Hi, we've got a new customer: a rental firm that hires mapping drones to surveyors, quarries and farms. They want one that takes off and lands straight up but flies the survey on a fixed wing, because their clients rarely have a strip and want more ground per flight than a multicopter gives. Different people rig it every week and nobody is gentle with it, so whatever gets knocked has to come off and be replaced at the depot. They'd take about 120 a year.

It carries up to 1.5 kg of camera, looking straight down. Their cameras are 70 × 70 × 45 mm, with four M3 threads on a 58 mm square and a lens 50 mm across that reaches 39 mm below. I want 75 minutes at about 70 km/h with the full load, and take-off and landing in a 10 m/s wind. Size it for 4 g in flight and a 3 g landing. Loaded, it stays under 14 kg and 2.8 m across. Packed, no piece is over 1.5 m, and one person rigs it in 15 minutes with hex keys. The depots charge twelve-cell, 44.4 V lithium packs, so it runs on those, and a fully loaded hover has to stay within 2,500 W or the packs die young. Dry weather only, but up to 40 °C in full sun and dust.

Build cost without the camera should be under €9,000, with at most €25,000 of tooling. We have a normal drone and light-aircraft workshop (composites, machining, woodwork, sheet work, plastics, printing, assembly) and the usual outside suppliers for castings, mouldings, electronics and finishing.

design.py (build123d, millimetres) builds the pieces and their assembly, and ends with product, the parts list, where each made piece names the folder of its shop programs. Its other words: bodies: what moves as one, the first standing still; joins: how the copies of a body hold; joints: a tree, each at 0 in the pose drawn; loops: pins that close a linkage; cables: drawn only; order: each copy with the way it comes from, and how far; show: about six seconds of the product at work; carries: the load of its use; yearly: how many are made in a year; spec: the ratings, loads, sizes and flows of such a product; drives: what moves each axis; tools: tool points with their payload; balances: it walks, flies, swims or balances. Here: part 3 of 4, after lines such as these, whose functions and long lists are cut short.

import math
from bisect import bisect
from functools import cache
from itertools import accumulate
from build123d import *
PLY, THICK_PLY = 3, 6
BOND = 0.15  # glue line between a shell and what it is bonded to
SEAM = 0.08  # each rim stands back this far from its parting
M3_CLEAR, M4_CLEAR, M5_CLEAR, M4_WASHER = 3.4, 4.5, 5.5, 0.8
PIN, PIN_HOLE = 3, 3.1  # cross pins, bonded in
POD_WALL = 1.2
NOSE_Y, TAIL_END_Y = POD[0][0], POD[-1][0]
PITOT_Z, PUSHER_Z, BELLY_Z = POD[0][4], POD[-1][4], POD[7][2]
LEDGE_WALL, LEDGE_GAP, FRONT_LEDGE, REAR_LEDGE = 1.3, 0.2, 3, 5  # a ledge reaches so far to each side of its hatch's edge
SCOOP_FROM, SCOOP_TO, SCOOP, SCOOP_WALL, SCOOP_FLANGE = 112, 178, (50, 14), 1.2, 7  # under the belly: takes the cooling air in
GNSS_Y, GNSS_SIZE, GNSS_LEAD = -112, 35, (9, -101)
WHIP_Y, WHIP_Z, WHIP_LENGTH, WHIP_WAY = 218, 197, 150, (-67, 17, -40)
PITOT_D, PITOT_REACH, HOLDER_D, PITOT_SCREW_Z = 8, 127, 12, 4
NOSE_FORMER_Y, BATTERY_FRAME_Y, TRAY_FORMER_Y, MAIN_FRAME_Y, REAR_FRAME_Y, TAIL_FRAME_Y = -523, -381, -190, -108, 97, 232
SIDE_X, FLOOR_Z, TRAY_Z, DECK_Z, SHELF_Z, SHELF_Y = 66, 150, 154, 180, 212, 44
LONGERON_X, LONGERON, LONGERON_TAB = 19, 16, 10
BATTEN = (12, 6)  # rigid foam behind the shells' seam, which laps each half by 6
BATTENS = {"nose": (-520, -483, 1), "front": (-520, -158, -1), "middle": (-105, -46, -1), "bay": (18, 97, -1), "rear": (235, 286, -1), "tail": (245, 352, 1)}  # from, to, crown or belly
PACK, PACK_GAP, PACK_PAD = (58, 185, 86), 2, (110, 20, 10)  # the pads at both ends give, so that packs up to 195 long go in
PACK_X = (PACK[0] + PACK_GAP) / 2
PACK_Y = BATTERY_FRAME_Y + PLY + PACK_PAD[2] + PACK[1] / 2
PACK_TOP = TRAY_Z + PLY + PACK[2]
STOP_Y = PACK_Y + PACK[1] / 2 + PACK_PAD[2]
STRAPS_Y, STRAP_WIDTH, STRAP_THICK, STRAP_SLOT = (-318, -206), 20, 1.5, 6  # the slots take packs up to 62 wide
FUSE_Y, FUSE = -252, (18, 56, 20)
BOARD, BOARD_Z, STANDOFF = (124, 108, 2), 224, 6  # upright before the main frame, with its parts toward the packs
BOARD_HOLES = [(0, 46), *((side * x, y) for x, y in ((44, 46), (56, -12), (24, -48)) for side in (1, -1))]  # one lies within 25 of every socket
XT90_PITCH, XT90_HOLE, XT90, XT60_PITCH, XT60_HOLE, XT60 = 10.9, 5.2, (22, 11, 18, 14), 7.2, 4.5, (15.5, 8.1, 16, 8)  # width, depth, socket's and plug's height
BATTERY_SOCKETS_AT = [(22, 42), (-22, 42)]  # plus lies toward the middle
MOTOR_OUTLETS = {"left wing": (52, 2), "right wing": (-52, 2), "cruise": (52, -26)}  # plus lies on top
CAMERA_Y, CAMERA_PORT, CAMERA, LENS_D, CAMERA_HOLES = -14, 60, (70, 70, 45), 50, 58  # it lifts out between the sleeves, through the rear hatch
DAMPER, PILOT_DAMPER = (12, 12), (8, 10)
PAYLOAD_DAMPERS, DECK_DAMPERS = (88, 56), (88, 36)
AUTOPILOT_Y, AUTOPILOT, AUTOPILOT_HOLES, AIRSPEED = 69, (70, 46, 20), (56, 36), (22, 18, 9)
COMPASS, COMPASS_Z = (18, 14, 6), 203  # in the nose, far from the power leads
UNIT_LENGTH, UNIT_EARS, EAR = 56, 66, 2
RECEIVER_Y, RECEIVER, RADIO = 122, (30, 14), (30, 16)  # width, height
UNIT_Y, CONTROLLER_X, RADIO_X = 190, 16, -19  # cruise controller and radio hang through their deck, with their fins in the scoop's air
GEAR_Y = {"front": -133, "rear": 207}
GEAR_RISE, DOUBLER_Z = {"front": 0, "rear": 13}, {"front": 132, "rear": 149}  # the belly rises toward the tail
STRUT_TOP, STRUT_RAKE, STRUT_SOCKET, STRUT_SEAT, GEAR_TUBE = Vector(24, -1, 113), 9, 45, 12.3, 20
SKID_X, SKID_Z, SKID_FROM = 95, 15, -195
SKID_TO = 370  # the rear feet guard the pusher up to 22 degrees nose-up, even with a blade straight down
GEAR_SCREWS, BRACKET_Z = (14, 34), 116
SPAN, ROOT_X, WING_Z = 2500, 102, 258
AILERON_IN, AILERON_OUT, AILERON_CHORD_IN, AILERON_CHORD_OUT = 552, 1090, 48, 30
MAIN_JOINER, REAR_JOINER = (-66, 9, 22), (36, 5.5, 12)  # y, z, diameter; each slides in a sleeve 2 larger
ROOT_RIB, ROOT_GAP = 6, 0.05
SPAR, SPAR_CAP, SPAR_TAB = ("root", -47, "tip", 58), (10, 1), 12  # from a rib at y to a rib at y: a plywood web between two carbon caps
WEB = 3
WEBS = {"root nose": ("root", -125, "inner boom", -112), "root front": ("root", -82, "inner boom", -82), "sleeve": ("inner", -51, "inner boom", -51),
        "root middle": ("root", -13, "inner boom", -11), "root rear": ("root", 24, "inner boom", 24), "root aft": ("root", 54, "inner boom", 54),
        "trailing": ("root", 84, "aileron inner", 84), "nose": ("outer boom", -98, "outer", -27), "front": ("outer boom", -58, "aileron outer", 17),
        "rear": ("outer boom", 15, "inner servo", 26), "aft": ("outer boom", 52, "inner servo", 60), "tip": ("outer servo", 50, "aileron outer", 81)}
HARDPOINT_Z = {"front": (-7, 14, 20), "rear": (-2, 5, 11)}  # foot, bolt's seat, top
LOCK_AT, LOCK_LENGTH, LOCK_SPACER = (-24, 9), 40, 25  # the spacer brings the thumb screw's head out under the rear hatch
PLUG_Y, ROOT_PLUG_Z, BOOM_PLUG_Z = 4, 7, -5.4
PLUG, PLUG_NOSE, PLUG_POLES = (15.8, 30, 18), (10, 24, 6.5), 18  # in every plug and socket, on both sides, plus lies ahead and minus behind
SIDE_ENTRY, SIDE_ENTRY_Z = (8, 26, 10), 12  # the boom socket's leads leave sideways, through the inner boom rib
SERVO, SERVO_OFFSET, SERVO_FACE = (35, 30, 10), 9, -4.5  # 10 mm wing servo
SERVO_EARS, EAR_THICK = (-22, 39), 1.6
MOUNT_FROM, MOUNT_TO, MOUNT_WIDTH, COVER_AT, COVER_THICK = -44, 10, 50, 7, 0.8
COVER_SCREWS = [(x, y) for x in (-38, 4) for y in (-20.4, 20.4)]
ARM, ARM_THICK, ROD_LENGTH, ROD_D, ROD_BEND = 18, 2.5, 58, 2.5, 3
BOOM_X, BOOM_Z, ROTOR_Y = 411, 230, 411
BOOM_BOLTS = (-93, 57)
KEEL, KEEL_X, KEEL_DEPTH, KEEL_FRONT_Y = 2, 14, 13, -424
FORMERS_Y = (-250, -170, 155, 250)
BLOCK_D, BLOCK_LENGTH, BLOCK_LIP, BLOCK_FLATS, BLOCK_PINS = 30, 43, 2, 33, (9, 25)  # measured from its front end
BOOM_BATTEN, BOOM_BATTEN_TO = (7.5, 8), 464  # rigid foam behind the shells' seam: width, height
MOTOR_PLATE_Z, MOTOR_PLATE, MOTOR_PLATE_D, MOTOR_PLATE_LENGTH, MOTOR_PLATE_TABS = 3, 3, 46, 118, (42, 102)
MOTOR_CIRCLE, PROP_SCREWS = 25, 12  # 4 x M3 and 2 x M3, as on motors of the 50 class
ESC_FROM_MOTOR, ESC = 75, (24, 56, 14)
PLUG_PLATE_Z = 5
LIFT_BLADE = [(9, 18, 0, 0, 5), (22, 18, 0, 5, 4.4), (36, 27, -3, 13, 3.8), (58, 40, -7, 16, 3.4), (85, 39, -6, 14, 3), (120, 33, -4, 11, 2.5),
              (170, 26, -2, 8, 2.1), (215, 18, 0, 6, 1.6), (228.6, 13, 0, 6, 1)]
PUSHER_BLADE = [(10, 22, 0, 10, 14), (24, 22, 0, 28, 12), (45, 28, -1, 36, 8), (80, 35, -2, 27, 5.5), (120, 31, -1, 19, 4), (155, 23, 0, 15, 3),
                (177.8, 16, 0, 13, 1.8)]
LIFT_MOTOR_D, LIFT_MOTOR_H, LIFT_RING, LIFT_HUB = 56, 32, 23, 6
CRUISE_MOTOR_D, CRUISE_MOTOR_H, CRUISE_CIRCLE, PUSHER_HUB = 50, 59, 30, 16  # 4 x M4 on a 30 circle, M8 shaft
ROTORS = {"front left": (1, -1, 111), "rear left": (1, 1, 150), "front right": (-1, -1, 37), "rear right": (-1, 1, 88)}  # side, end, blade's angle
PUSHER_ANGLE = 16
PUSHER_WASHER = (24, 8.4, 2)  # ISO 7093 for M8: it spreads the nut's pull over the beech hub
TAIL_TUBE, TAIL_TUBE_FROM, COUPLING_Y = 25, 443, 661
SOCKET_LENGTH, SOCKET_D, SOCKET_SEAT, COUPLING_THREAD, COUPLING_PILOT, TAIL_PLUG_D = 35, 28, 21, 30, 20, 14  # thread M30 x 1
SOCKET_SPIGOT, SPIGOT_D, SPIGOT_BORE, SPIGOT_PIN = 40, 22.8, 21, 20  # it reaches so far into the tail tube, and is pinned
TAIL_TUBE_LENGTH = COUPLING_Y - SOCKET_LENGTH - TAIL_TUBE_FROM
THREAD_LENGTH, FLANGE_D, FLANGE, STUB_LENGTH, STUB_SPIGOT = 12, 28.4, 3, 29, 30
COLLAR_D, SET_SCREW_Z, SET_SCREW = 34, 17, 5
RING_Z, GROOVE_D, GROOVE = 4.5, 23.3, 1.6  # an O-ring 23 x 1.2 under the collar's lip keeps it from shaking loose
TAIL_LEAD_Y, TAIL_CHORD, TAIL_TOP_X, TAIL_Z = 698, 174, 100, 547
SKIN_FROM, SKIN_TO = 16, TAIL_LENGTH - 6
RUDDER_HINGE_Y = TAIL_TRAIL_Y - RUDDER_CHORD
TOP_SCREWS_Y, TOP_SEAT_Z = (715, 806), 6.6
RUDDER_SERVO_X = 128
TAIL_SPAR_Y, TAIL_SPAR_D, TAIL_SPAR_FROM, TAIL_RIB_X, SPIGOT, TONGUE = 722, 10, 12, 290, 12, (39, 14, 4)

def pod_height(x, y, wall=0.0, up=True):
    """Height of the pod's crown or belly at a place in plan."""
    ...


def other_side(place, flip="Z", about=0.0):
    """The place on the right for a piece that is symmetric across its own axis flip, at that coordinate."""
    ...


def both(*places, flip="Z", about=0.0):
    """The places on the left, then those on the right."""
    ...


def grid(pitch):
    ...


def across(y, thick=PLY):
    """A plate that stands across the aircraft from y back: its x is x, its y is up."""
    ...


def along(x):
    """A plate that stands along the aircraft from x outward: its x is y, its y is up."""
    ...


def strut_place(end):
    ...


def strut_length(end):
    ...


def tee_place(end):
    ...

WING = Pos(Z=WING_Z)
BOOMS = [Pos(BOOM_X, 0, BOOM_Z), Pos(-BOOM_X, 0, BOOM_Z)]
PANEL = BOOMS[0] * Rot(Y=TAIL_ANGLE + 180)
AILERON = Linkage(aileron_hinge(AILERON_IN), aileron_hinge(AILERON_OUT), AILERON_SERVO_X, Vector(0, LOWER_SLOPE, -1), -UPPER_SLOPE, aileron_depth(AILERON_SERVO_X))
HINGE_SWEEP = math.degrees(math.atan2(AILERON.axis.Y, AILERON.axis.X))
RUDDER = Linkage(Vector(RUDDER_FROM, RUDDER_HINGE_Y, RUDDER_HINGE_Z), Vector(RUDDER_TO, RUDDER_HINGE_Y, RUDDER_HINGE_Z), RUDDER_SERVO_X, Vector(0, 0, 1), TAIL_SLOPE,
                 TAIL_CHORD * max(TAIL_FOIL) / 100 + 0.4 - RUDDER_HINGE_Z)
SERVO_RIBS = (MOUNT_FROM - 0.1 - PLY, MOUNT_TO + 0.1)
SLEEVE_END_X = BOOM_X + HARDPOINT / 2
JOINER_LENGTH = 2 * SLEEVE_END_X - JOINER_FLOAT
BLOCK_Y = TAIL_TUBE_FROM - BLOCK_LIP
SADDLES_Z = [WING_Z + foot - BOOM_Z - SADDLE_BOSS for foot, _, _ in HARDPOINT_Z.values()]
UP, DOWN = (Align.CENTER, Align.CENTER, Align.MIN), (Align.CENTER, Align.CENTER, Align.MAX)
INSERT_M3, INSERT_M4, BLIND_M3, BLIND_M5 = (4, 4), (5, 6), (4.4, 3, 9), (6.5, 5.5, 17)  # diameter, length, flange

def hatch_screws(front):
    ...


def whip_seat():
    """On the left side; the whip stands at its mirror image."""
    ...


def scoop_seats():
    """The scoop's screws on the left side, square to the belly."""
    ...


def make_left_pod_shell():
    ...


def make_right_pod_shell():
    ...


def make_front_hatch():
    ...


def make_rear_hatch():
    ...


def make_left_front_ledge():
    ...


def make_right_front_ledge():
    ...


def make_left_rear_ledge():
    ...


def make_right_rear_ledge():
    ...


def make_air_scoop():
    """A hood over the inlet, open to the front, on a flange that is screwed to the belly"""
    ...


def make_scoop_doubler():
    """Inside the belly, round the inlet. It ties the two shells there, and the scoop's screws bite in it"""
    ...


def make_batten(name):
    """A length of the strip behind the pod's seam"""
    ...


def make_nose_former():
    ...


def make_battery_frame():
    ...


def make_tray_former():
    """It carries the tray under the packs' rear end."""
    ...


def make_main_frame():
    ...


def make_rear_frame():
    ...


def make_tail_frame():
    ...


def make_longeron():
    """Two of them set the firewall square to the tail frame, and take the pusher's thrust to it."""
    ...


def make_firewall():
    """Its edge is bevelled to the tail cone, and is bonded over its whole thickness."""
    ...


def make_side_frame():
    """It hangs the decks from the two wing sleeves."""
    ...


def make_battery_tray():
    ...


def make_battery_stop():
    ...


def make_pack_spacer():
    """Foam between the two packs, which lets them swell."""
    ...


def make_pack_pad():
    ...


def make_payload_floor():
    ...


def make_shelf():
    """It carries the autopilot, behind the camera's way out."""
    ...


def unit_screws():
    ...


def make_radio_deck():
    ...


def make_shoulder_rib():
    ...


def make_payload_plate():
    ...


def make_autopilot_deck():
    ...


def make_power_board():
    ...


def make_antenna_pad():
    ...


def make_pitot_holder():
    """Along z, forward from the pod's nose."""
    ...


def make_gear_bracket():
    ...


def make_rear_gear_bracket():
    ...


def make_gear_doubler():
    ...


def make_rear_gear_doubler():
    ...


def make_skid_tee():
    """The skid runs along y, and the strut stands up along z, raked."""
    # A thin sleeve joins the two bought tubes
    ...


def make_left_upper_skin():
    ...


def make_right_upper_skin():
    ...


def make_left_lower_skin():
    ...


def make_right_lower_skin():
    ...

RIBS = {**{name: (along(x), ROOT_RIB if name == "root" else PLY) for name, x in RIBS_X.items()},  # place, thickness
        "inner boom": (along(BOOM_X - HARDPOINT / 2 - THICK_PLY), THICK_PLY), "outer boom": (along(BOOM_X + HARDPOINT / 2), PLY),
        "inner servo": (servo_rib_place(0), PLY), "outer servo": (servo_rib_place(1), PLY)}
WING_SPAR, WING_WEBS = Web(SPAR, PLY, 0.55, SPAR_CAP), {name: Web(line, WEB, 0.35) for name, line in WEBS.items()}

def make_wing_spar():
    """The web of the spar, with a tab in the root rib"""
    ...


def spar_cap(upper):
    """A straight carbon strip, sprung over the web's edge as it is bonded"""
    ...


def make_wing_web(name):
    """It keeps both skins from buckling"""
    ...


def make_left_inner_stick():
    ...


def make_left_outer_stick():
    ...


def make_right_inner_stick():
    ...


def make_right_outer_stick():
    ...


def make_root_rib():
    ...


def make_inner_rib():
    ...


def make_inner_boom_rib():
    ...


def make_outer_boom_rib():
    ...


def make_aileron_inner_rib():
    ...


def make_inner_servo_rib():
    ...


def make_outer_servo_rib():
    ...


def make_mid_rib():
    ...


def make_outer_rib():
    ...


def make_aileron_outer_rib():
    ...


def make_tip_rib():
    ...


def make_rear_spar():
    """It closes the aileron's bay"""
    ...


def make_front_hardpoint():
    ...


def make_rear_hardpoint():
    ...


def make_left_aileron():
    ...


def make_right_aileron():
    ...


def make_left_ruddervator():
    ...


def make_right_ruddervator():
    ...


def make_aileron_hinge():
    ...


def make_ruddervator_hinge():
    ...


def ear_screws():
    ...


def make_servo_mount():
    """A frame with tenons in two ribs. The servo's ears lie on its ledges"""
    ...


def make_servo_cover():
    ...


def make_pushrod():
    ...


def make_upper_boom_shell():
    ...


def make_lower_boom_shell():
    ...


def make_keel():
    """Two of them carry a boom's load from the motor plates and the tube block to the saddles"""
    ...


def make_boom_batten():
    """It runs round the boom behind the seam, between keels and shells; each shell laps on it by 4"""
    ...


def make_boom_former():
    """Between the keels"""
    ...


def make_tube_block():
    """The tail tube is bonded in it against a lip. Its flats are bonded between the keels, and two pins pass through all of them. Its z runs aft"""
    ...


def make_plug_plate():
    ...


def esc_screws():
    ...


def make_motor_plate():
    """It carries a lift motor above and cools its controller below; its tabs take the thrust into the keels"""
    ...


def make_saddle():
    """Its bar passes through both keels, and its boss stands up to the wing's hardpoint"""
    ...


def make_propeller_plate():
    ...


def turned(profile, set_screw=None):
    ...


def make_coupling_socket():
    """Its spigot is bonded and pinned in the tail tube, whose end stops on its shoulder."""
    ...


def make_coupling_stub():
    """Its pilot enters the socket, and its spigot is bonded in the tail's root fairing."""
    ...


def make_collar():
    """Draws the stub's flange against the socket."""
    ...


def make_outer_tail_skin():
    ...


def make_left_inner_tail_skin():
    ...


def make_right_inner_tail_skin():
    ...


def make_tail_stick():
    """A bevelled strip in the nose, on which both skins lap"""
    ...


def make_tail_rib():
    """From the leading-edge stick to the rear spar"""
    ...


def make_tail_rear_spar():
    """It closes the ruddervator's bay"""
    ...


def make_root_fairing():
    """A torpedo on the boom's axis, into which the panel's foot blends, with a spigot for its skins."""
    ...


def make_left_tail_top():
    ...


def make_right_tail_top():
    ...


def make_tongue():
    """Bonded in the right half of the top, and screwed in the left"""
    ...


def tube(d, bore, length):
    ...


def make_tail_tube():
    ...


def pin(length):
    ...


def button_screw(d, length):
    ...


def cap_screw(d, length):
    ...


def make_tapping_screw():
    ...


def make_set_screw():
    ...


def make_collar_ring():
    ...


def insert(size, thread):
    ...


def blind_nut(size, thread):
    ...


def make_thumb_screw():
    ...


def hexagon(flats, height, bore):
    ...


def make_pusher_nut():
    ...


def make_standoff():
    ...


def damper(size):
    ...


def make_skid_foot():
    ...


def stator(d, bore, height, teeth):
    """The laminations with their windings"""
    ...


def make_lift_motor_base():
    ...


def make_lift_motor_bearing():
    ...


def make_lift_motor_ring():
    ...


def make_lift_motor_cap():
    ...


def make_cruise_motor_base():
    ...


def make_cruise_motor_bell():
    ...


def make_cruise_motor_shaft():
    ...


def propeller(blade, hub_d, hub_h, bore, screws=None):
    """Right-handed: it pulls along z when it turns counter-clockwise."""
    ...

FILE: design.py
def make_ccw_propeller():
    return propeller(LIFT_BLADE, 26, LIFT_HUB, 4.04, PROP_SCREWS)


def make_cw_propeller():
    return mirror(make_ccw_propeller(), Plane.XZ)


def make_pusher_propeller():
    return propeller(PUSHER_BLADE, 32, PUSHER_HUB, 8.1)


def make_servo_case():
    with BuildPart() as case:
        with Locations((SERVO_FACE - SERVO[0] / 2, -SERVO_OFFSET)):
            Box(*SERVO)
        fillet(case.edges().filter_by(Axis.X), 1)
        with BuildSketch(Plane.XY.offset(-EAR_THICK / 2)):
            with Locations((SERVO_EARS[0], -SERVO_OFFSET)):
                SlotOverall(SERVO_EARS[1] + 6, 6, rotation=90)
            with Locations((0, -SERVO_OFFSET)), Locations(*ear_screws()):
                Circle(1.2, mode=Mode.SUBTRACT)
        extrude(amount=EAR_THICK)
        with Locations(Pos(X=SERVO_FACE) * Rot(Y=-90)):
            Cylinder(2.53, 6, align=UP, mode=Mode.SUBTRACT)
    return case.part


def make_servo_output():
    """Along z, which is the linkage's x."""
    return turned([(0, SERVO_FACE - 5.9), (5, SERVO_FACE - 5.9), (5, 0), (2, 0), (2, -4.5), (0, -4.5)])


def make_servo_arm():
    with BuildPart() as arm:
        with BuildSketch(Plane.YZ):
            Circle(3.8)
            with Locations((0, ARM)):
                Circle(2.8)
            Polygon((3.8, 0), (2.8, ARM), (-2.8, ARM), (-3.8, 0), align=None)
            with Locations((0, ARM)):
                Circle(ROD_D / 2 + 0.03, mode=Mode.SUBTRACT)
        extrude(amount=ARM_THICK / 2, both=True)
        with Locations(Rot(Y=-90)):
            Cylinder(3.8, 3.5, align=UP)
            Cylinder(2.5, 4, align=UP, mode=Mode.SUBTRACT)
            Cylinder(1.1, 6, mode=Mode.SUBTRACT)
    return arm.part


def make_rod_keeper():
    return turned([(4.5, 0), (7, 0), (7, 0.3), (4.7, 0.3), (ROD_D + 0.2, 1.3), (ROD_D - 0.08, 1.3), (ROD_D - 0.08, 0.9)])


def make_blind_plug():
    """Its mating face lies on z = 0, and its keyed nose points along z."""
    with BuildPart() as plug:
        Box(*PLUG, align=DOWN)
        Box(*PLUG_NOSE, align=UP)
        chamfer(plug.edges().group_by(Axis.Z)[-1], 0.8)
    return plug.part


def make_blind_socket():
    with BuildPart() as socket:
        Box(*PLUG, align=UP)
        Box(*(size + 0.3 for size in PLUG_NOSE), align=UP, mode=Mode.SUBTRACT)
    return socket.part


def make_boom_socket():
    with BuildPart() as socket:
        add(make_blind_socket())
        with Locations((-PLUG[0] / 2, 0, SIDE_ENTRY_Z)):
            Box(*SIDE_ENTRY, align=(Align.MAX, Align.CENTER, Align.CENTER))
    return socket.part


def make_tail_socket():
    d = TAIL_PLUG_D - 0.04
    return turned([(0, -26), (d, -26), (d, -12.5), (9.2, -12.5), (9.2, -19), (0, -19)])


def make_tail_plug():
    d = TAIL_PLUG_D - 0.04
    return turned([(0, -18), (8, -18), (9, -17.5), (9, -12), (d, -12), (d, 22), (0, 22)])


def eared_box(width, height, fins=0):
    """An electronic unit on two ears."""
    with BuildPart() as unit:
        Box(width, UNIT_LENGTH, height, align=UP)
        fillet(unit.edges().filter_by(Axis.Z), 2)
        with BuildSketch():
            SlotOverall(UNIT_EARS + 8, 10, rotation=90)
            with GridLocations(0, UNIT_EARS, 1, 2):
                Circle(M3_CLEAR / 2, mode=Mode.SUBTRACT)
        extrude(amount=EAR)
        if fins:
            with Locations((0, 0, height)), GridLocations(width / (fins + 1), 0, fins, 1):
                Box(2, UNIT_LENGTH, 6, mode=Mode.SUBTRACT)
    return unit.part


def tapped_box(size, holes):
    with BuildPart() as unit:
        Box(*size, align=UP)
        fillet(unit.edges().filter_by(Axis.Z), 3)
        with Locations(*grid(holes)):
            Cylinder(1.5, 5, align=UP, mode=Mode.SUBTRACT)
    return unit.part


def make_camera():
    with BuildPart() as camera:
        add(tapped_box(CAMERA, (CAMERA_HOLES, CAMERA_HOLES)))
        add(turned([(0, 0), (0, -35), (LENS_D - 10, -35), (LENS_D - 4, -39), (LENS_D, -39), (LENS_D, 0)]))
    return camera.part


def rounded_box(size, radius, edge=0.0):
    with BuildPart() as box:
        with BuildSketch():
            RectangleRounded(*size[:2], radius)
        extrude(amount=size[2])
        if edge:
            chamfer(box.edges().group_by(Axis.Z)[-1], edge)
    return box.part


def make_battery():
    with BuildPart() as pack:
        Box(*PACK, align=UP)
        fillet(pack.edges().filter_by(Axis.Y), 5)
    return pack.part


def make_battery_strap():
    width, height = 2 * PACK_X + PACK[0] + 0.1, PACK[2] + PLY + 0.1
    with BuildPart() as strap:
        with BuildSketch(Plane.XZ):
            with Locations((0, height / 2 - 0.05)):
                RectangleRounded(width + 2 * STRAP_THICK, height + 2 * STRAP_THICK, 2)
                RectangleRounded(width, height, 0.5, mode=Mode.SUBTRACT)
        extrude(amount=STRAP_WIDTH / 2, both=True)
    return strap.part


def power_socket(size, pitch, hole):
    """On its two solder pins."""
    with BuildPart() as socket:
        add(rounded_box(size[:3], 2))
        with Locations((0, 0, size[2])):
            Box(size[0] - 2.9, size[1] - 2.9, 9, align=DOWN, mode=Mode.SUBTRACT)
        with GridLocations(pitch, 0, 2, 1):
            Cylinder(hole / 2 - 0.1, 3.5, align=DOWN)
    return socket.part


def power_plug(size):
    with BuildPart() as plug:
        add(rounded_box((*size[:2], size[3]), 2))
        Box(size[0] - 2.84, size[1] - 2.84, 8, align=DOWN)
    return plug.part


def make_pitot_tube():
    """Along z, forward from the pod's nose; the hoses go on its rear end."""
    with BuildPart() as tube:
        add(turned([(2, -45), (PITOT_D, -45), (PITOT_D, PITOT_REACH - 5), (PITOT_D - 1.5, PITOT_REACH - 2), (3.5, PITOT_REACH), (2, PITOT_REACH)]))
        with Locations((0, 0, PITOT_REACH - 30)):
            Cylinder(0.5, 12, rotation=(0, 90, 0), mode=Mode.SUBTRACT)  # static ports
    return tube.part


def make_pitot_sleeve():
    return turned([(HOLDER_D, 19), (HOLDER_D + 2.4, 19), (HOLDER_D + 2.4, 29), (PITOT_D + 2.4, 36), (PITOT_D, 36), (PITOT_D, 26), (HOLDER_D, 26)])


def make_whip_socket():
    """SMA bulkhead socket, 1/4-36, along z from the shell's outside."""
    back = -POD_WALL - 0.25
    return turned([(0, back - 10), (5, back - 10), (5, back - 2), (10, back - 2), (10, back), (6.35, back), (6.35, 13), (0, 13)])


def make_whip_nut():
    with BuildPart() as nut:
        add(turned([(6.35, 0), (15, 0), (15, 1.5), (6.35, 1.5)]))
        add(hexagon(11, 6, 6.35))
    return nut.part


def make_whip_coupling():
    return turned([(6.35, 8), (11, 8), (11, 19), (0, 19), (0, 13.5), (6.35, 13.5)])


def make_whip():
    way = Plane(other_side(whip_seat(), "X")).to_local_coords(other_side(whip_seat(), "X").position + Vector(WHIP_WAY))
    with BuildPart() as whip:
        with Locations((0, 0, 19)):
            Cylinder(6, 8, align=UP)
        with Locations(Plane((0, 0, 27), z_dir=way)):
            Sphere(7.2)
            Cone(6.8, 5.5, WHIP_LENGTH, align=UP)
    return whip.part


# ================================================================ Where the copies go
HERE = Location()
FLIP = Rot(X=180)
SIDES = ("left", "right")
FLOOR, SHELF = Pos(0, CAMERA_Y, FLOOR_Z), Pos(0, AUTOPILOT_Y, SHELF_Z)
PAYLOAD_PLATE, AUTOPILOT_DECK = FLOOR * Pos(Z=PLY + DAMPER[1]), SHELF * Pos(Z=PLY + PILOT_DAMPER[1])
BOARD_FEET = [across(MAIN_FRAME_Y) * Pos(x, BOARD_Z + y) for x, y in BOARD_HOLES]
BOARD_AT = across(MAIN_FRAME_Y) * Pos(0, BOARD_Z, PLY + STANDOFF)
BATTERY_SOCKETS = [BOARD_AT * Pos(*at, BOARD[2]) for at in BATTERY_SOCKETS_AT]
OUTLETS = [BOARD_AT * Pos(*at, BOARD[2]) * Rot(Z=90) for at in MOTOR_OUTLETS.values()]
FUSE_X = BATTERY_SOCKETS_AT[0][0] - XT90_PITCH / 2
DAMPER_FEET, PILOT_FEET = [FLOOR * Pos(*p) for p in grid(PAYLOAD_DAMPERS)], [SHELF * Pos(*p) for p in grid(DECK_DAMPERS)]
UNIT_FEET, UNIT_TOP = [Pos(*p, DECK_Z) for p in unit_screws()], DECK_Z + PLY + EAR
NOSE = Pos(0, NOSE_Y - BOND, PITOT_Z) * Rot(X=90)
WHIP = other_side(whip_seat(), "X")
ANTENNA_PAD = Pos(0, GNSS_Y, pod_height(0, GNSS_Y) - 0.4)
CRUISE_MOTOR = Pos(0, TAIL_END_Y, PUSHER_Z) * Rot(X=-90)
PUSHER_SEAT = CRUISE_MOTOR * Pos(Z=CRUISE_MOTOR_H + PUSHER_HUB)
HATCH_SCREWS = hatch_screws(True) + hatch_screws(False)
SCOOP_SEATS = both(*scoop_seats(), flip="X")
GEAR_BOLTS = {end: [Pos(0, y, BRACKET_Z + GEAR_RISE[end]) * Pos(*p) * FLIP for p in grid(GEAR_SCREWS)] for end, y in GEAR_Y.items()}
SKID_ENDS = both(Pos(SKID_X, SKID_FROM, SKID_Z) * Rot(X=-90), Pos(SKID_X, SKID_TO, SKID_Z) * Rot(X=90), flip="X")
SHOULDER_RIB_X = ROOT_X - POD_WALL - PLY
ROOT_PLUGS = both(Plane((ROOT_X, PLUG_Y, WING_Z + ROOT_PLUG_Z), x_dir=(0, 0, 1), z_dir=(-1, 0, 0)).location, flip="Y")
BOOM_PLUGS = both(Pos(BOOM_X, PLUG_Y, WING_Z + BOOM_PLUG_Z), flip="Y")
REAR_SPAR = WING * Pos(AILERON_IN, AILERON.first.Y - 1.05) * Rot(Z=HINGE_SWEEP) * Rot(X=90)
MOTOR_PLATES = [Pos(side * BOOM_X, end * ROTOR_Y, BOOM_Z + MOTOR_PLATE_Z) * Rot(Z=90 - 90 * end) for side, end, _ in ROTORS.values()]
LIFT_MOTORS = [plate * Pos(Z=MOTOR_PLATE) for plate in MOTOR_PLATES]
LIFT_ROTORS = [Pos(side * BOOM_X, end * ROTOR_Y, BOOM_Z + MOTOR_PLATE_Z + MOTOR_PLATE) * Rot(Z=angle) for side, end, angle in ROTORS.values()]
LIFT_HUBS = [rotor * Pos(Z=LIFT_MOTOR_H) for rotor in LIFT_ROTORS]
BLOCKS = [boom * Pos(Y=BLOCK_Y) * Rot(X=-90) for boom in BOOMS]
COUPLINGS = both(BOOMS[0] * Pos(Y=COUPLING_Y) * Rot(X=-90), flip="Y")  # their set screws face outboard
OUTER_SKIN = PANEL * Pos(X=SKIN_FROM + SKIN_TO) * Rot(Y=180)
TAIL_RIBS_X = (*(RUDDER_SERVO_X + x for x in SERVO_RIBS), TAIL_RIB_X)
TONGUES = [Pos(0, y, TAIL_Z) for y in TOP_SCREWS_Y]
LINKAGES = ((WING, AILERON), (PANEL, RUDDER))


def ring_of(circle, count=4):
    return [Rot(Z=45 + 360 / count * k) * Pos(X=circle / 2) for k in range(count)]


def ribs_at(name):
    return both(WING * RIBS[name][0], about=RIBS[name][1] / 2)


def webs_at(name):
    return both(WING * WING_WEBS[name].place, about=WEB / 2)


def tubes_at(joiner, x):
    """A tube on a joiner's axis, from x toward the left tip."""
    return WING * along(x) * Pos(*joiner[:2])


def at_servos(frame, *offsets, flip="X", about=0.0):
    """Places on the four linkages: left aileron, right aileron, left and right ruddervator."""
    return [place for base, linkage in LINKAGES for place in both(*(base * getattr(linkage, frame) * offset for offset in offsets), flip=flip, about=about)]


def joiner(size):
    return tube(size[2], {22: 19, 12: 10}[size[2]], JOINER_LENGTH)


def sleeve(size, length):
    return tube(size[2] + 2, size[2] + 0.1, length)


if __name__ == "__main__":
    small_screw, tapping_screw, deck_nut, controller = button_screw(3, 6), make_tapping_screw(), blind_nut(BLIND_M3, 3), eared_box(ESC[0], ESC[2], fins=5)
    washer = tube(9, 4.3, M4_WASHER)
    assembly = Compound(children=[
        HERE * make_left_pod_shell(),  # Left pod shell-1
        HERE * make_right_pod_shell(),  # Right pod shell-1
        HERE * make_front_hatch(),  # Front hatch-1
        HERE * make_rear_hatch(),  # Rear hatch-1
        HERE * make_left_front_ledge(),  # Left front ledge-1
        HERE * make_right_front_ledge(),  # Right front ledge-1
        HERE * make_left_rear_ledge(),  # Left rear ledge-1
        HERE * make_right_rear_ledge(),  # Right rear ledge-1
        *[place * Pos(Z=-POD_WALL - LEDGE_GAP - 0.3) * insert(INSERT_M3, 3) for place in HATCH_SCREWS],  # Hatch insert
        *[place * Pos(Z=0.05) * small_screw for place in HATCH_SCREWS],  # Hatch screw
        across(NOSE_FORMER_Y) * make_nose_former(),  # Nose former-1
        across(BATTERY_FRAME_Y) * make_battery_frame(),  # Battery frame-1
        across(TRAY_FORMER_Y) * make_tray_former(),  # Tray former-1
        across(MAIN_FRAME_Y) * make_main_frame(),  # Main frame-1
        across(REAR_FRAME_Y) * make_rear_frame(),  # Rear frame-1
        across(TAIL_FRAME_Y) * make_tail_frame(),  # Tail frame-1
        *[place * make_longeron() for place in both(along(LONGERON_X), about=PLY / 2)],  # Longeron
        across(TAIL_END_Y - THICK_PLY, THICK_PLY) * make_firewall(),  # Firewall-1
        along(-BATTEN[0] / 2) * make_batten("nose"),  # Nose batten-1
        along(-BATTEN[0] / 2) * make_batten("front"),  # Front batten-1
        along(-BATTEN[0] / 2) * make_batten("middle"),  # Middle batten-1
        along(-BATTEN[0] / 2) * make_batten("bay"),  # Bay batten-1
        along(-BATTEN[0] / 2) * make_batten("rear"),  # Rear batten-1
        along(-BATTEN[0] / 2) * make_batten("tail"),  # Tail batten-1
        HERE * make_air_scoop(),  # Air scoop-1
        HERE * make_scoop_doubler(),  # Scoop doubler-1
        *[place * Pos(Z=BOND + SCOOP_WALL + 0.05) * tapping_screw for place in SCOOP_SEATS],  # Scoop screw
        *[place * make_side_frame() for place in both(along(SIDE_X), about=PLY / 2)],  # Side frame
        Pos(Z=TRAY_Z) * make_battery_tray(),  # Battery tray-1
        Pos(Z=TRAY_Z + PLY) * across(STOP_Y) * make_battery_stop(),  # Battery stop-1
        Pos(Z=FLOOR_Z) * make_payload_floor(),  # Payload floor-1
        Pos(Z=SHELF_Z) * make_shelf(),  # Shelf-1
        Pos(Z=DECK_Z) * make_radio_deck(),  # Radio deck-1
        *[place * FLIP * deck_nut for place in DAMPER_FEET + PILOT_FEET + UNIT_FEET + BOARD_FEET],  # Deck nut
        *[place * make_shoulder_rib() for place in both(WING * along(SHOULDER_RIB_X), about=PLY / 2)],  # Shoulder rib
        tubes_at(MAIN_JOINER, SEAM - ROOT_X) * sleeve(MAIN_JOINER, 2 * (ROOT_X - SEAM)),  # Main pod sleeve-1
        tubes_at(REAR_JOINER, SEAM - ROOT_X) * sleeve(REAR_JOINER, 2 * (ROOT_X - SEAM)),  # Rear pod sleeve-1
        tubes_at(MAIN_JOINER, -JOINER_LENGTH / 2) * joiner(MAIN_JOINER),  # Main joiner-1
        tubes_at(REAR_JOINER, -JOINER_LENGTH / 2) * joiner(REAR_JOINER),  # Rear joiner-1
        *[place * make_blind_socket() for place in ROOT_PLUGS],  # Root socket
        *[place * tube(10, 5.3, LOCK_SPACER) for place in both(tubes_at(LOCK_AT, SHOULDER_RIB_X - LOCK_SPACER), flip="X")],  # Lock spacer
        *[place * make_thumb_screw() for place in both(tubes_at(LOCK_AT, SHOULDER_RIB_X - LOCK_SPACER) * FLIP, flip="X")],  # Wing lock
        *[Pos(x, PACK_Y, TRAY_Z + PLY) * make_battery() for x in (PACK_X, -PACK_X)],  # Battery
        Pos(0, PACK_Y, TRAY_Z + PLY + PACK[2] / 2) * along(-PACK_GAP / 2) * make_pack_spacer(),  # Pack spacer-1
        *[Pos(Z=TRAY_Z + PLY + PACK_PAD[1] / 2) * across(y, PACK_PAD[2]) * make_pack_pad() for y in (BATTERY_FRAME_Y + PLY, STOP_Y - PACK_PAD[2])],  # Pack pad
        *[Pos(0, y, TRAY_Z) * make_battery_strap() for y in STRAPS_Y],  # Battery strap
        *[Pos(x, FUSE_Y, PACK_TOP) * rounded_box(FUSE, 3) for x in (FUSE_X, -FUSE_X)],  # Main fuse
        *[place * Pos(Z=PLY) * make_standoff() for place in BOARD_FEET],  # Standoff

        BOARD_AT * make_power_board(),  # Power board-1
        *[place * Pos(Z=PLY + STANDOFF + BOARD[2]) * small_screw for place in BOARD_FEET],  # Board screw
        *[place * power_socket(XT90, XT90_PITCH, XT90_HOLE) for place in BATTERY_SOCKETS],  # Battery socket
        *[place * Pos(Z=XT90[2]) * power_plug(XT90) for place in BATTERY_SOCKETS],  # Battery plug
        *[place * power_socket(XT60, XT60_PITCH, XT60_HOLE) for place in OUTLETS],  # Outlet socket
        *[place * Pos(Z=XT60[2]) * power_plug(XT60) for place in OUTLETS],  # Outlet plug
        *[place * Pos(Z=PLY) * damper(DAMPER) for place in DAMPER_FEET],  # Damper
        *[place * Pos(Z=PLY) * damper(PILOT_DAMPER) for place in PILOT_FEET],  # Autopilot damper
        *[plate * Pos(*p, 2) * small_screw for plate, pitch in ((PAYLOAD_PLATE, PAYLOAD_DAMPERS), (AUTOPILOT_DECK, DECK_DAMPERS)) for p in grid(pitch)],  # Damper screw
        PAYLOAD_PLATE * make_payload_plate(),  # Payload plate-1
        PAYLOAD_PLATE * Pos(Z=2) * make_camera(),  # Camera-1
        *[PAYLOAD_PLATE * Pos(*p) * FLIP * small_screw for p in grid((CAMERA_HOLES, CAMERA_HOLES))],  # Camera screw
        AUTOPILOT_DECK * make_autopilot_deck(),  # Autopilot deck-1
        AUTOPILOT_DECK * Pos(Z=2) * tapped_box(AUTOPILOT, AUTOPILOT_HOLES),  # Autopilot-1
        *[AUTOPILOT_DECK * Pos(*p) * FLIP * small_screw for p in grid(AUTOPILOT_HOLES)],  # Autopilot screw
        Pos(0, RECEIVER_Y, DECK_Z + PLY) * Rot(Z=90) * eared_box(*RECEIVER),  # RTK receiver-1
        Pos(CONTROLLER_X, UNIT_Y, UNIT_TOP) * FLIP * controller,  # Cruise controller-1
        Pos(RADIO_X, UNIT_Y, UNIT_TOP) * FLIP * eared_box(*RADIO, fins=6),  # Radio-1
        *[place * Pos(Z=PLY + EAR) * small_screw for place in UNIT_FEET],  # Unit screw
        Pos(0, BATTERY_FRAME_Y, PITOT_Z) * Rot(X=90) * rounded_box(AIRSPEED, 2),  # Airspeed sensor-1
        Pos(0, NOSE_FORMER_Y + PLY, COMPASS_Z) * Rot(X=-90) * rounded_box(COMPASS, 2),  # Compass-1
        NOSE * make_pitot_holder(),  # Pitot holder-1
        NOSE * make_pitot_tube(),  # Pitot tube-1
        NOSE * Pos(PITOT_D / 2 + SET_SCREW, 0, PITOT_SCREW_Z) * Rot(Y=90) * make_set_screw(),  # Pitot screw-1
        NOSE * make_pitot_sleeve(),  # Pitot sleeve-1
        ANTENNA_PAD * make_antenna_pad(),  # Antenna pad-1
        ANTENNA_PAD * Pos(Z=2) * rounded_box((GNSS_SIZE, GNSS_SIZE, 11), 6, 3.5),  # Satellite antenna-1
        WHIP * make_whip_socket(),  # Whip socket-1
        WHIP * Pos(Z=SEAM) * make_whip_nut(),  # Whip nut-1
        WHIP * make_whip_coupling(),  # Whip coupling-1
        WHIP * make_whip(),  # Whip-1
        CRUISE_MOTOR * make_cruise_motor_base(),  # Cruise motor base-1
        CRUISE_MOTOR * Pos(Z=12) * stator(41.4, 20, 30, 12),  # Cruise motor stator-1
        CRUISE_MOTOR * make_cruise_motor_bell(),  # Cruise motor bell-1
        CRUISE_MOTOR * make_cruise_motor_shaft(),  # Cruise motor shaft-1
        *[CRUISE_MOTOR * Pos(Z=-THICK_PLY) * place * FLIP * washer for place in ring_of(CRUISE_CIRCLE)],  # Cruise motor washer
        *[CRUISE_MOTOR * Pos(Z=-THICK_PLY - M4_WASHER) * place * FLIP * cap_screw(4, 12) for place in ring_of(CRUISE_CIRCLE)],  # Cruise motor screw
        PUSHER_SEAT * FLIP * Rot(Z=-PUSHER_ANGLE) * make_pusher_propeller(),  # Pusher propeller-1
        PUSHER_SEAT * tube(*PUSHER_WASHER),  # Pusher washer-1
        PUSHER_SEAT * Pos(Z=PUSHER_WASHER[2]) * make_pusher_nut(),  # Pusher nut-1
        HERE * make_gear_doubler(),  # Gear doubler-1
        HERE * make_rear_gear_doubler(),  # Rear gear doubler-1
        *[Pos(0, y, DOUBLER_Z[end]) * Pos(*p) * insert(INSERT_M4, 4) for end, y in GEAR_Y.items() for p in grid(GEAR_SCREWS)],  # Gear insert
        HERE * make_gear_bracket(),  # Gear bracket-1
        HERE * make_rear_gear_bracket(),  # Rear gear bracket-1
        *[place * washer for places in GEAR_BOLTS.values() for place in places],  # Gear washer
        *[place * Pos(Z=M4_WASHER) * cap_screw(4, 16) for place in GEAR_BOLTS["front"]],  # Gear screw
        *[place * Pos(Z=M4_WASHER) * cap_screw(4, 20) for place in GEAR_BOLTS["rear"]],  # Rear gear screw
        *[place * tube(GEAR_TUBE, GEAR_TUBE - 2, strut_length("front")) for place in both(strut_place("front"), flip="X")],  # Strut
        *[place * tube(GEAR_TUBE, GEAR_TUBE - 2, strut_length("rear")) for place in both(strut_place("rear"), flip="X")],  # Rear strut
        *[place * make_skid_tee() for end in GEAR_Y for place in both(tee_place(end), flip="X")],  # Skid tee
        *[place * tube(GEAR_TUBE, GEAR_TUBE - 2, SKID_TO - SKID_FROM) for place in SKID_ENDS[::2]],  # Skid
        *[place * make_skid_foot() for place in SKID_ENDS],  # Skid foot
        WING * make_left_upper_skin(),  # Left upper skin-1
        WING * make_right_upper_skin(),  # Right upper skin-1
        WING * make_left_lower_skin(),  # Left lower skin-1
        WING * make_right_lower_skin(),  # Right lower skin-1
        *[place * make_root_rib() for place in ribs_at("root")],  # Root rib
        *[place * make_inner_rib() for place in ribs_at("inner")],  # Inner rib
        *[place * make_inner_boom_rib() for place in ribs_at("inner boom")],  # Inner boom rib
        *[place * make_outer_boom_rib() for place in ribs_at("outer boom")],  # Outer boom rib
        *[place * make_aileron_inner_rib() for place in ribs_at("aileron inner")],  # Aileron inner rib
        *[place * make_inner_servo_rib() for place in ribs_at("inner servo")],  # Inner servo rib
        *[place * make_outer_servo_rib() for place in ribs_at("outer servo")],  # Outer servo rib
        *[place * make_mid_rib() for place in ribs_at("mid")],  # Mid rib
        *[place * make_outer_rib() for place in ribs_at("outer")],  # Outer rib
        *[place * make_aileron_outer_rib() for place in ribs_at("aileron outer")],  # Aileron outer rib
        *[place * make_tip_rib() for place in ribs_at("tip")],  # Tip rib
        *[place * make_wing_spar() for place in both(WING * WING_SPAR.place, about=PLY / 2)],  # Wing spar
        *[place * spar_cap(True) for place in both(WING * WING_SPAR.middle)],  # Upper spar cap
        *[place * spar_cap(False) for place in both(WING * WING_SPAR.middle)],  # Lower spar cap
        *[place * make_wing_web("root nose") for place in webs_at("root nose")],  # Root nose web
        *[place * make_wing_web("root front") for place in webs_at("root front")],  # Root front web
        *[place * make_wing_web("sleeve") for place in webs_at("sleeve")],  # Sleeve web
        *[place * make_wing_web("root middle") for place in webs_at("root middle")],  # Root middle web
        *[place * make_wing_web("root rear") for place in webs_at("root rear")],  # Root rear web
        *[place * make_wing_web("root aft") for place in webs_at("root aft")],  # Root aft web
        *[place * make_wing_web("trailing") for place in webs_at("trailing")],  # Trailing web
        *[place * make_wing_web("nose") for place in webs_at("nose")],  # Nose web
        *[place * make_wing_web("front") for place in webs_at("front")],  # Front web
        *[place * make_wing_web("rear") for place in webs_at("rear")],  # Rear web
        *[place * make_wing_web("aft") for place in webs_at("aft")],  # Aft web
        *[place * make_wing_web("tip") for place in webs_at("tip")],  # Tip web
        WING * make_left_inner_stick(),  # Left inner stick-1
        WING * make_left_outer_stick(),  # Left outer stick-1
        WING * make_right_inner_stick(),  # Right inner stick-1
        WING * make_right_outer_stick(),  # Right outer stick-1
        *[place * make_rear_spar() for place in both(REAR_SPAR, about=PLY / 2)],  # Rear spar
        *[place * sleeve(MAIN_JOINER, SLEEVE_END_X - ROOT_X - SEAM) for place in both(tubes_at(MAIN_JOINER, ROOT_X + SEAM), flip="X")],  # Main wing sleeve
        *[place * sleeve(REAR_JOINER, SLEEVE_END_X - ROOT_X - SEAM) for place in both(tubes_at(REAR_JOINER, ROOT_X + SEAM), flip="X")],  # Rear wing sleeve
        *[place * blind_nut(BLIND_M5, 5) for place in both(tubes_at(LOCK_AT, ROOT_X + ROOT_GAP + ROOT_RIB), flip="X")],  # Lock nut
        *[place * make_blind_plug() for place in ROOT_PLUGS],  # Root plug
        *[place * make_boom_socket() for place in BOOM_PLUGS],  # Boom socket
        *[Pos(x, BOOM_BOLTS[0], WING_Z + HARDPOINT_Z["front"][0]) * make_front_hardpoint() for x in (BOOM_X, -BOOM_X)],  # Front hardpoint
        *[Pos(x, BOOM_BOLTS[1], WING_Z + HARDPOINT_Z["rear"][0]) * make_rear_hardpoint() for x in (BOOM_X, -BOOM_X)],  # Rear hardpoint
        *[Pos(x, BOOM_BOLTS[0], WING_Z + HARDPOINT_Z["front"][1]) * cap_screw(5, 30) for x in (BOOM_X, -BOOM_X)],  # Front boom bolt
        *[Pos(x, BOOM_BOLTS[1], WING_Z + HARDPOINT_Z["rear"][1]) * cap_screw(5, 16) for x in (BOOM_X, -BOOM_X)],  # Rear boom bolt
        WING * make_left_aileron(),  # Left aileron-1
        WING * make_right_aileron(),  # Right aileron-1
        *[place * make_aileron_hinge() for place in both(WING * AILERON.tape, flip="X")],  # Aileron hinge
        *[place * make_servo_mount() for place in at_servos("mount", HERE, flip="Y")],  # Servo mount
        *[place * make_servo_case() for place in at_servos("servo", HERE, flip="Z")],  # Servo case
        *[place * make_servo_output() for place in at_servos("servo", Rot(Y=90))],  # Servo output
        *[place * make_servo_arm() for place in at_servos("servo", HERE, flip="Y")],  # Servo arm
        *[place * cap_screw(2, 5) for place in at_servos("servo", Pos(X=ARM_THICK / 2) * Rot(Y=90))],  # Arm screw
        *[place * tapping_screw for place in at_servos("mount", *(Pos(*p, EAR_THICK / 2) for p in ear_screws()))],  # Servo screw
        *[place * make_servo_cover() for place in at_servos("mount", Pos(Z=COVER_AT - COVER_THICK), flip="Z", about=COVER_THICK / 2)],  # Servo cover
        *[place * tapping_screw for place in at_servos("mount", *(Pos(*p, COVER_AT) for p in COVER_SCREWS))],  # Cover screw
        *[place * make_pushrod() for place in at_servos("rod", HERE, flip="Z")],  # Pushrod
        *[place * make_rod_keeper() for place in at_servos("rod", *(Pos(-ARM_THICK / 2 - 0.15, y) * Rot(Y=-90) for y in (0, ROD_LENGTH)))],  # Rod keeper
        *[boom * make_upper_boom_shell() for boom in BOOMS],  # Upper boom shell
        *[boom * make_lower_boom_shell() for boom in BOOMS],  # Lower boom shell
        *[boom * along(x) * make_keel() for boom in BOOMS for x in (KEEL_X, -KEEL_X - KEEL)],  # Keel
        *[boom * across(y - PLY / 2) * make_boom_former() for boom in BOOMS for y in FORMERS_Y],  # Boom former
        *[boom * Pos(Z=-BOOM_BATTEN[1] / 2) * make_boom_batten() for boom in BOOMS],  # Boom batten
        *[place * make_tube_block() for place in BLOCKS],  # Tube block
        *[place * Pos(-KEEL_X - KEEL, 0, z) * Rot(Y=90) * pin(2 * (KEEL_X + KEEL)) for place in BLOCKS for z in BLOCK_PINS],  # Block pin
        *[boom * Pos(0, PLUG_Y, PLUG_PLATE_Z) * make_plug_plate() for boom in BOOMS],  # Plug plate
        *[place * make_blind_plug() for place in BOOM_PLUGS],  # Boom plug
        *[boom * Pos(0, y, z) * make_saddle() for boom in BOOMS for y, z in zip(BOOM_BOLTS, SADDLES_Z)],  # Saddle
        *[place * make_motor_plate() for place in MOTOR_PLATES],  # Motor plate
        *[place * Pos(Y=-ESC_FROM_MOTOR) * FLIP * controller for place in MOTOR_PLATES],  # Lift controller
        *[place * Pos(*p, -2) * FLIP * button_screw(3, 5) for place in MOTOR_PLATES for p in esc_screws()],  # Controller screw
        *[place * make_lift_motor_base() for place in LIFT_MOTORS],  # Lift motor base
        *[place * Pos(Z=8) * stator(50, 16, 14, 24) for place in LIFT_MOTORS],  # Lift motor stator
        *[place * Pos(Z=z) * make_lift_motor_bearing() for place in LIFT_MOTORS for z in (0, LIFT_RING - 4)],  # Lift motor bearing
        *[place * make_lift_motor_ring() for place in LIFT_ROTORS],  # Lift motor ring
        *[place * make_lift_motor_cap() for place in LIFT_ROTORS],  # Lift motor cap
        *[plate * place * FLIP * small_screw for plate in MOTOR_PLATES for place in ring_of(MOTOR_CIRCLE)],  # Lift motor screw
        *[place * make_ccw_propeller() for place in LIFT_HUBS[1:3]],  # CCW propeller
        *[place * make_cw_propeller() for place in LIFT_HUBS[::3]],  # CW propeller
        *[place * Pos(Z=LIFT_HUB) * make_propeller_plate() for place in LIFT_HUBS],  # Propeller plate
        *[place * Pos(x, 0, LIFT_HUB + 2) * button_screw(3, 12) for place in LIFT_HUBS for x in (-PROP_SCREWS / 2, PROP_SCREWS / 2)],  # Propeller screw
        *[place * Pos(Z=BLOCK_LIP) * make_tail_tube() for place in BLOCKS],  # Tail tube
        *[place * Pos(-12, 0, -SOCKET_LENGTH - SPIGOT_PIN) * Rot(Y=90) * pin(24) for place in COUPLINGS],  # Spigot pin
        *[place * make_coupling_socket() for place in COUPLINGS],  # Coupling socket
        *[place * make_coupling_stub() for place in COUPLINGS],  # Coupling stub
        *[place * make_collar() for place in COUPLINGS],  # Collar
        *[place * Pos(Z=RING_Z) * make_collar_ring() for place in COUPLINGS],  # Collar ring
        *[place * make_tail_socket() for place in COUPLINGS],  # Tail socket
        *[place * make_tail_plug() for place in COUPLINGS],  # Tail plug
        *[place * Pos(TAIL_PLUG_D / 2 + SET_SCREW - 0.02, 0, z) * Rot(Y=90) * make_set_screw() for place in COUPLINGS for z in (-SET_SCREW_Z, SET_SCREW_Z)],  # Set screw
        *[place * make_root_fairing() for place in both(PANEL)],  # Root fairing
        PANEL * make_left_inner_tail_skin(),  # Left inner tail skin-1
        other_side(PANEL) * make_right_inner_tail_skin(),  # Right inner tail skin-1
        *[place * make_outer_tail_skin() for place in both(OUTER_SKIN, flip="X", about=(SKIN_FROM + SKIN_TO) / 2)],  # Outer tail skin
        *[place * tube(TAIL_SPAR_D, TAIL_SPAR_D - 2, int(SKIN_TO - TAIL_SPAR_FROM)) for place in both(PANEL * along(TAIL_SPAR_FROM) * Pos(X=TAIL_SPAR_Y), flip="X")],  # Tail spar
        *[place * make_tail_rib() for place in both(*(PANEL * along(x) for x in TAIL_RIBS_X), about=PLY / 2)],  # Tail rib
        *[place * make_tail_stick() for place in both(PANEL)],  # Tail stick
        *[place * make_tail_rear_spar() for place in both(PANEL * across(RUDDER_HINGE_Y - 1.05 - PLY), about=PLY / 2)],  # Tail rear spar
        PANEL * make_left_ruddervator(),  # Left ruddervator-1
        other_side(PANEL) * make_right_ruddervator(),  # Right ruddervator-1
        *[place * make_ruddervator_hinge() for place in both(PANEL * RUDDER.tape, flip="X")],  # Ruddervator hinge
        Pos(Z=TAIL_Z) * make_left_tail_top(),  # Left tail top-1
        Pos(Z=TAIL_Z) * make_right_tail_top(),  # Right tail top-1
        *[place * Pos(Z=-TONGUE[2] / 2) * make_tongue() for place in TONGUES],  # Tongue
        *[place * Pos(Z=TOP_SEAT_Z) * button_screw(4, 10) for place in TONGUES],  # Tail top screw
    ])


# ================================================================ Pieces
def made(material, finish, *names, **more):
    return {name: {"folder": name.lower().replace(" ", "_"), "material": material, "finish": finish, **more} for name in names}


def standard(size, *names, **more):
    return {name: {"bought": size, **more} for name in names}


def bought(what, material, finish, grams, **more):
    return {"bought": what, "material": material, "finish": finish, "grams": grams, **more}


def thread(male, d, pitch, first, last, at=(0, 0)):
    return {"male": male, "d": d, "pitch": pitch, "from": [*at, first], "to": [*at, last]}


def tapped(d, pitch, first, last, places):
    return [thread(False, d, pitch, first, last, [round(v, 3) for v in place]) for place in places]


def circle_of(circle):
    return [tuple(place.position)[:2] for place in ring_of(circle)]


def carbon(d, bore, length, more=""):
    return bought(f"roll-wrapped carbon tube {d:g} x {bore:g} x {length:.0f}{more}", "carbon fibre", BLACK, round(1.55e-3 * math.pi / 4 * (d * d - bore * bore) * length))


def gel(size, stiffness, grams):
    return bought(f"silicone gel damper {size[0]} x {size[1]}, {stiffness} N/mm, M3 stud and tapped hole", "silicone", "#7fa8c9 rubber", grams,
                  threads=[thread(True, 3, 0.5, 0, -5), thread(False, 3, 0.5, size[1], size[1] - 4.6)])


WHITE, BLACK, ANODISED = "white paint", "black plastic", "black anodised"
ALLOY = "aluminium 6061-T6"
LIFT_MOTOR = "brushless outrunner motor 5014, 200 KV, 12S, 21 A continuous and 40 A peak, two ball bearings"
CRUISE_MOTOR_NAME = "brushless outrunner motor 4130, 220 KV, 12S, 30 A, ball bearings, Hall sensor for parking"
SERVO_NAME = "digital wing servo 10 mm, 7.4 V, metal gears, 0.8 N m, 25-tooth spline, plug-in lead"
CONTROLLER = "brushless speed controller 12S 40 A, with braking, thermal cut-out and plug-in leads"
BLIND_PLUG, BLIND_SOCKET = (f"blind-mate {half}, 2 x 60 A and 10 signal contacts, floating 0.5" for half in ("plug", "socket"))
WEB_NAMES, BATTEN_NAMES = [f"{name.capitalize()} web" for name in WEBS], [f"{name.title()} batten" for name in BATTENS]
STICKS = [[f"{side.title()} {part} stick" for part in ("inner", "outer")] for side in SIDES]
PIECES = {
    **made("ASA", WHITE, "Left pod shell", "Right pod shell", "Front hatch", "Rear hatch", "Left upper skin", "Right upper skin", "Left lower skin", "Right lower skin",
           "Upper boom shell", "Lower boom shell", "Left inner tail skin", "Right inner tail skin", "Outer tail skin", "Root fairing"),
    **made("ASA", "white plastic", "Servo mount", "Servo cover", "Gear doubler", "Rear gear doubler", "Scoop doubler"),
    **made("PA12", WHITE, "Left aileron", "Right aileron", "Left ruddervator", "Right ruddervator", "Left tail top", "Right tail top", "Air scoop"),
    **made("PA12", "grey plastic", "Left front ledge", "Right front ledge", "Left rear ledge", "Right rear ledge", *(name for names in STICKS for name in names)),
    **made("PA12", BLACK, "Gear bracket", "Rear gear bracket", "Skid tee"),
    **made("spruce", "spruce", "Tail stick"),
    **made("foam", "#d9d2b8 plastic", *WEB_NAMES, *BATTEN_NAMES, "Boom batten"),  # rigid PET core foam, 150 kg/m3, free of chlorine for the laser
    **made("plywood", "plywood", "Nose former", "Battery frame", "Tray former", "Main frame", "Rear frame", "Tail frame", "Firewall", "Side frame", "Battery tray", "Battery stop",
           "Payload floor", "Shelf", "Radio deck", "Shoulder rib", "Root rib", "Inner rib", "Inner boom rib", "Outer boom rib", "Aileron inner rib", "Inner servo rib",
           "Outer servo rib", "Mid rib", "Outer rib", "Aileron outer rib", "Tip rib", "Wing spar", "Rear spar", "Boom former", "Plug plate", "Tail rib", "Tail rear spar", "Longeron"),
    **made(ALLOY, "aluminium", "Payload plate", "Autopilot deck", "Propeller plate", "Pitot holder", "Saddle", "Tongue"),
    **made(ALLOY, ANODISED, "Keel", "Motor plate", "Front hardpoint", "Rear hardpoint", "Tube block", "Coupling stub"),
    **made(ALLOY, ANODISED, "Coupling socket", threads=[thread(True, COUPLING_THREAD, 1, 0, -THREAD_LENGTH)]),
    **made(ALLOY, "aluminium", "Collar", threads=[thread(False, COUPLING_THREAD, 1, 0, -THREAD_LENGTH)]),
    **made("stainless steel 304", "stainless steel", "Pushrod"),
    **made("fabric", "white plastic", "Aileron hinge", "Ruddervator hinge"),  # self-adhesive polyester cloth
    **made("foam", BLACK, "Antenna pad", "Pack spacer", "Pack pad"),  # soft and self-adhesive
    **made("FR4", "green plastic", "Power board"),
    # Machine screws are set with medium thread locker; those undone in the field (hatches, wing locks, boom bolts, tail top) have a nylon patch
    **standard("ISO7380 M3x6", "Hatch screw", finish="stainless steel"),
    **standard("ISO7380 M3x6", "Board screw", "Damper screw", "Camera screw", "Autopilot screw", "Unit screw", "Lift motor screw"),
    **standard("ISO7380 M3x5", "Controller screw"),
    **standard("ISO7380 M3x12", "Propeller screw"),
    **standard("ISO7380 M4x10", "Tail top screw", finish="blackened steel"),
    **standard("ISO4762 M2x5", "Arm screw"),
    **standard("ISO4762 M4x12", "Cruise motor screw"),
    **standard("ISO4762 M4x16", "Gear screw", finish="blackened steel"),
    **standard("ISO4762 M4x20", "Rear gear screw", finish="blackened steel"),
    **standard("ISO2338 3x32", "Block pin", finish="stainless steel"),
    **standard("ISO2338 3x24", "Spigot pin", finish="blackened steel"),
    **standard("ISO4762 M5x30", "Front boom bolt", finish="blackened steel"),
    **standard("ISO4762 M5x16", "Rear boom bolt", finish="blackened steel"),
    **standard("ISO4026 M3x5", "Set screw", "Pitot screw", finish="stainless steel"),
    **standard("TAPPING 2.2x6.5", "Servo screw", "Cover screw", "Scoop screw"),
    **standard("INSERT M3x4", "Hatch insert"),
    **standard("INSERT M4x6", "Gear insert"),
    **standard("ORING 23x1.2", "Collar ring"),
    **standard("ISO7089 M4", "Cruise motor washer", "Gear washer"),
    "Pusher washer": bought("large or penny washer ISO7093 M8, 24 x 2, zinc steel", "mild steel", "zinc steel", 6.2),
    **standard("ISO7040 M8", "Pusher nut"),  # tightened to 5 N m
    "Deck nut": bought("flanged blind nut M3", "steel", "zinc steel", 0.6, threads=[thread(False, 3, 0.5, 1, -BLIND_M3[1])]),
    "Lock nut": bought("flanged blind nut M5", "steel", "zinc steel", 2.5, threads=[thread(False, 5, 0.8, 1, -BLIND_M5[1])]),
    "Wing lock": bought(f"knurled thumb screw DIN 464 M5x{LOCK_LENGTH}, aluminium", "aluminium", "aluminium", 7, threads=[thread(True, 5, 0.8, 0, -LOCK_LENGTH)]),
    "Lock spacer": bought(f"aluminium spacer 10 x 5.3 x {LOCK_SPACER}", "aluminium", "aluminium", 3.8),
    "Standoff": bought("brass standoff M3 x 6, male and female", "brass", "brass", 1.3, threads=[thread(True, 3, 0.5, 0, -6), thread(False, 3, 0.5, STANDOFF, 1)]),
    "Damper": gel(DAMPER, 4, 2.5),
    "Autopilot damper": gel(PILOT_DAMPER, 1, 1.5),
    "Skid foot": bought("rubber end cap for 20 mm tube", "rubber", "black rubber", 9),
    "Rod keeper": bought("push-on retaining clip for 2.5 mm rod", "spring steel", "blackened steel", 0.1, flexible=True),
    "Main joiner": carbon(22, 19, JOINER_LENGTH),
    "Rear joiner": carbon(12, 10, JOINER_LENGTH),
    "Main pod sleeve": carbon(24, 22.1, 2 * ROOT_X),
    "Rear pod sleeve": carbon(14, 12.1, 2 * ROOT_X),
    "Main wing sleeve": carbon(24, 22.1, SLEEVE_END_X - ROOT_X),
    "Rear wing sleeve": carbon(14, 12.1, SLEEVE_END_X - ROOT_X),
    **{f"{face} spar cap": bought(f"pultruded carbon strip {SPAR_CAP[0]} x {SPAR_CAP[1]} x {WING_SPAR.length:.0f}", "carbon fibre", BLACK, 16.6) for face in ("Upper", "Lower")},
    "Tail spar": carbon(TAIL_SPAR_D, TAIL_SPAR_D - 2, int(SKIN_TO - TAIL_SPAR_FROM)),
    "Tail tube": carbon(TAIL_TUBE, TAIL_TUBE - 2, TAIL_TUBE_LENGTH, f", cross-drilled {PIN_HOLE}"),
    "Strut": carbon(GEAR_TUBE, GEAR_TUBE - 2, strut_length("front")),
    "Rear strut": carbon(GEAR_TUBE, GEAR_TUBE - 2, strut_length("rear")),
    "Skid": carbon(GEAR_TUBE, GEAR_TUBE - 2, SKID_TO - SKID_FROM),
    "Lift motor base": bought(LIFT_MOTOR, "aluminium", ANODISED, 25, threads=tapped(3, 0.5, 0, 4, circle_of(MOTOR_CIRCLE))),
    "Lift motor stator": bought(LIFT_MOTOR, "copper on silicon steel", "copper", 109),
    "Lift motor bearing": bought(LIFT_MOTOR, "steel", "steel", 1.7),
    "Lift motor ring": bought(LIFT_MOTOR, "steel", "black paint", 60),
    "Lift motor cap": bought(LIFT_MOTOR, "aluminium", "aluminium", 24, threads=tapped(3, 0.5, LIFT_MOTOR_H, LIFT_MOTOR_H - 5, [(-PROP_SCREWS / 2, 0), (PROP_SCREWS / 2, 0)])),
    "Cruise motor base": bought(CRUISE_MOTOR_NAME, "aluminium", ANODISED, 55, threads=tapped(4, 0.7, 0, 7, circle_of(CRUISE_CIRCLE))),
    "Cruise motor stator": bought(CRUISE_MOTOR_NAME, "copper on silicon steel", "copper", 170),
    "Cruise motor bell": bought(CRUISE_MOTOR_NAME, "steel", "black paint", 115),
    "Cruise motor shaft": bought(CRUISE_MOTOR_NAME, "steel", "steel", 45, threads=[thread(True, 8, 1.25, CRUISE_MOTOR_H + 29, CRUISE_MOTOR_H + 12)]),
    "CCW propeller": bought("carbon propeller 18 x 6.1, counter-clockwise", "carbon fibre", "#333333 plastic", 31),
    "CW propeller": bought("carbon propeller 18 x 6.1, clockwise", "carbon fibre", "#333333 plastic", 31),
    "Pusher propeller": bought("beech pusher propeller 14 x 10", "beech", "#c98a48 paint", 37),
    "Lift controller": bought(CONTROLLER, "aluminium", ANODISED, 40),
    "Cruise controller": bought(CONTROLLER + ", parks its propeller level", "aluminium", ANODISED, 40),
    "Servo case": bought(SERVO_NAME, "aluminium", ANODISED, 24),
    "Servo output": bought(SERVO_NAME, "steel", "steel", 2, threads=[thread(False, 2, 0.4, 0, -4.5)]),
    "Servo arm": bought(SERVO_NAME, "aluminium", "#b8402c paint", 1.2),
    "Battery": bought("lithium polymer pack 12S 44.4 V 8 Ah 15 C, 185 x 58 x 86, with protection board, thermistor and 10 AWG leads", "lithium cells", "#3a4a66 plastic", 1800),
    "Battery strap": bought("hook-and-loop battery strap 20 x 500", "fabric", BLACK, 8),
    "Battery socket": bought("XT90 board socket, 90 A", "PA6", "yellow plastic", 7),
    "Battery plug": bought("XT90-S anti-spark plug, 90 A", "PA6", "yellow plastic", 8),
    "Outlet socket": bought("XT60 board socket, 60 A", "PA6", "yellow plastic", 3.5),
    "Outlet plug": bought("XT60 plug, 60 A", "PA6", "yellow plastic", 3.5),
    "Main fuse": bought("bolt-down fuse 80 A 58 V in an inline holder", "PA6", BLACK, 25),
    "Root plug": bought(BLIND_PLUG, "PA6", BLACK, 11),
    "Boom plug": bought(BLIND_PLUG, "PA6", BLACK, 11),
    "Root socket": bought(BLIND_SOCKET, "PA6", BLACK, 11),
    "Boom socket": bought("right-angle " + BLIND_SOCKET, "PA6", BLACK, 13),
    "Tail plug": bought("round keyed plug, 4 contacts, 5 A", "PA6", BLACK, 5),
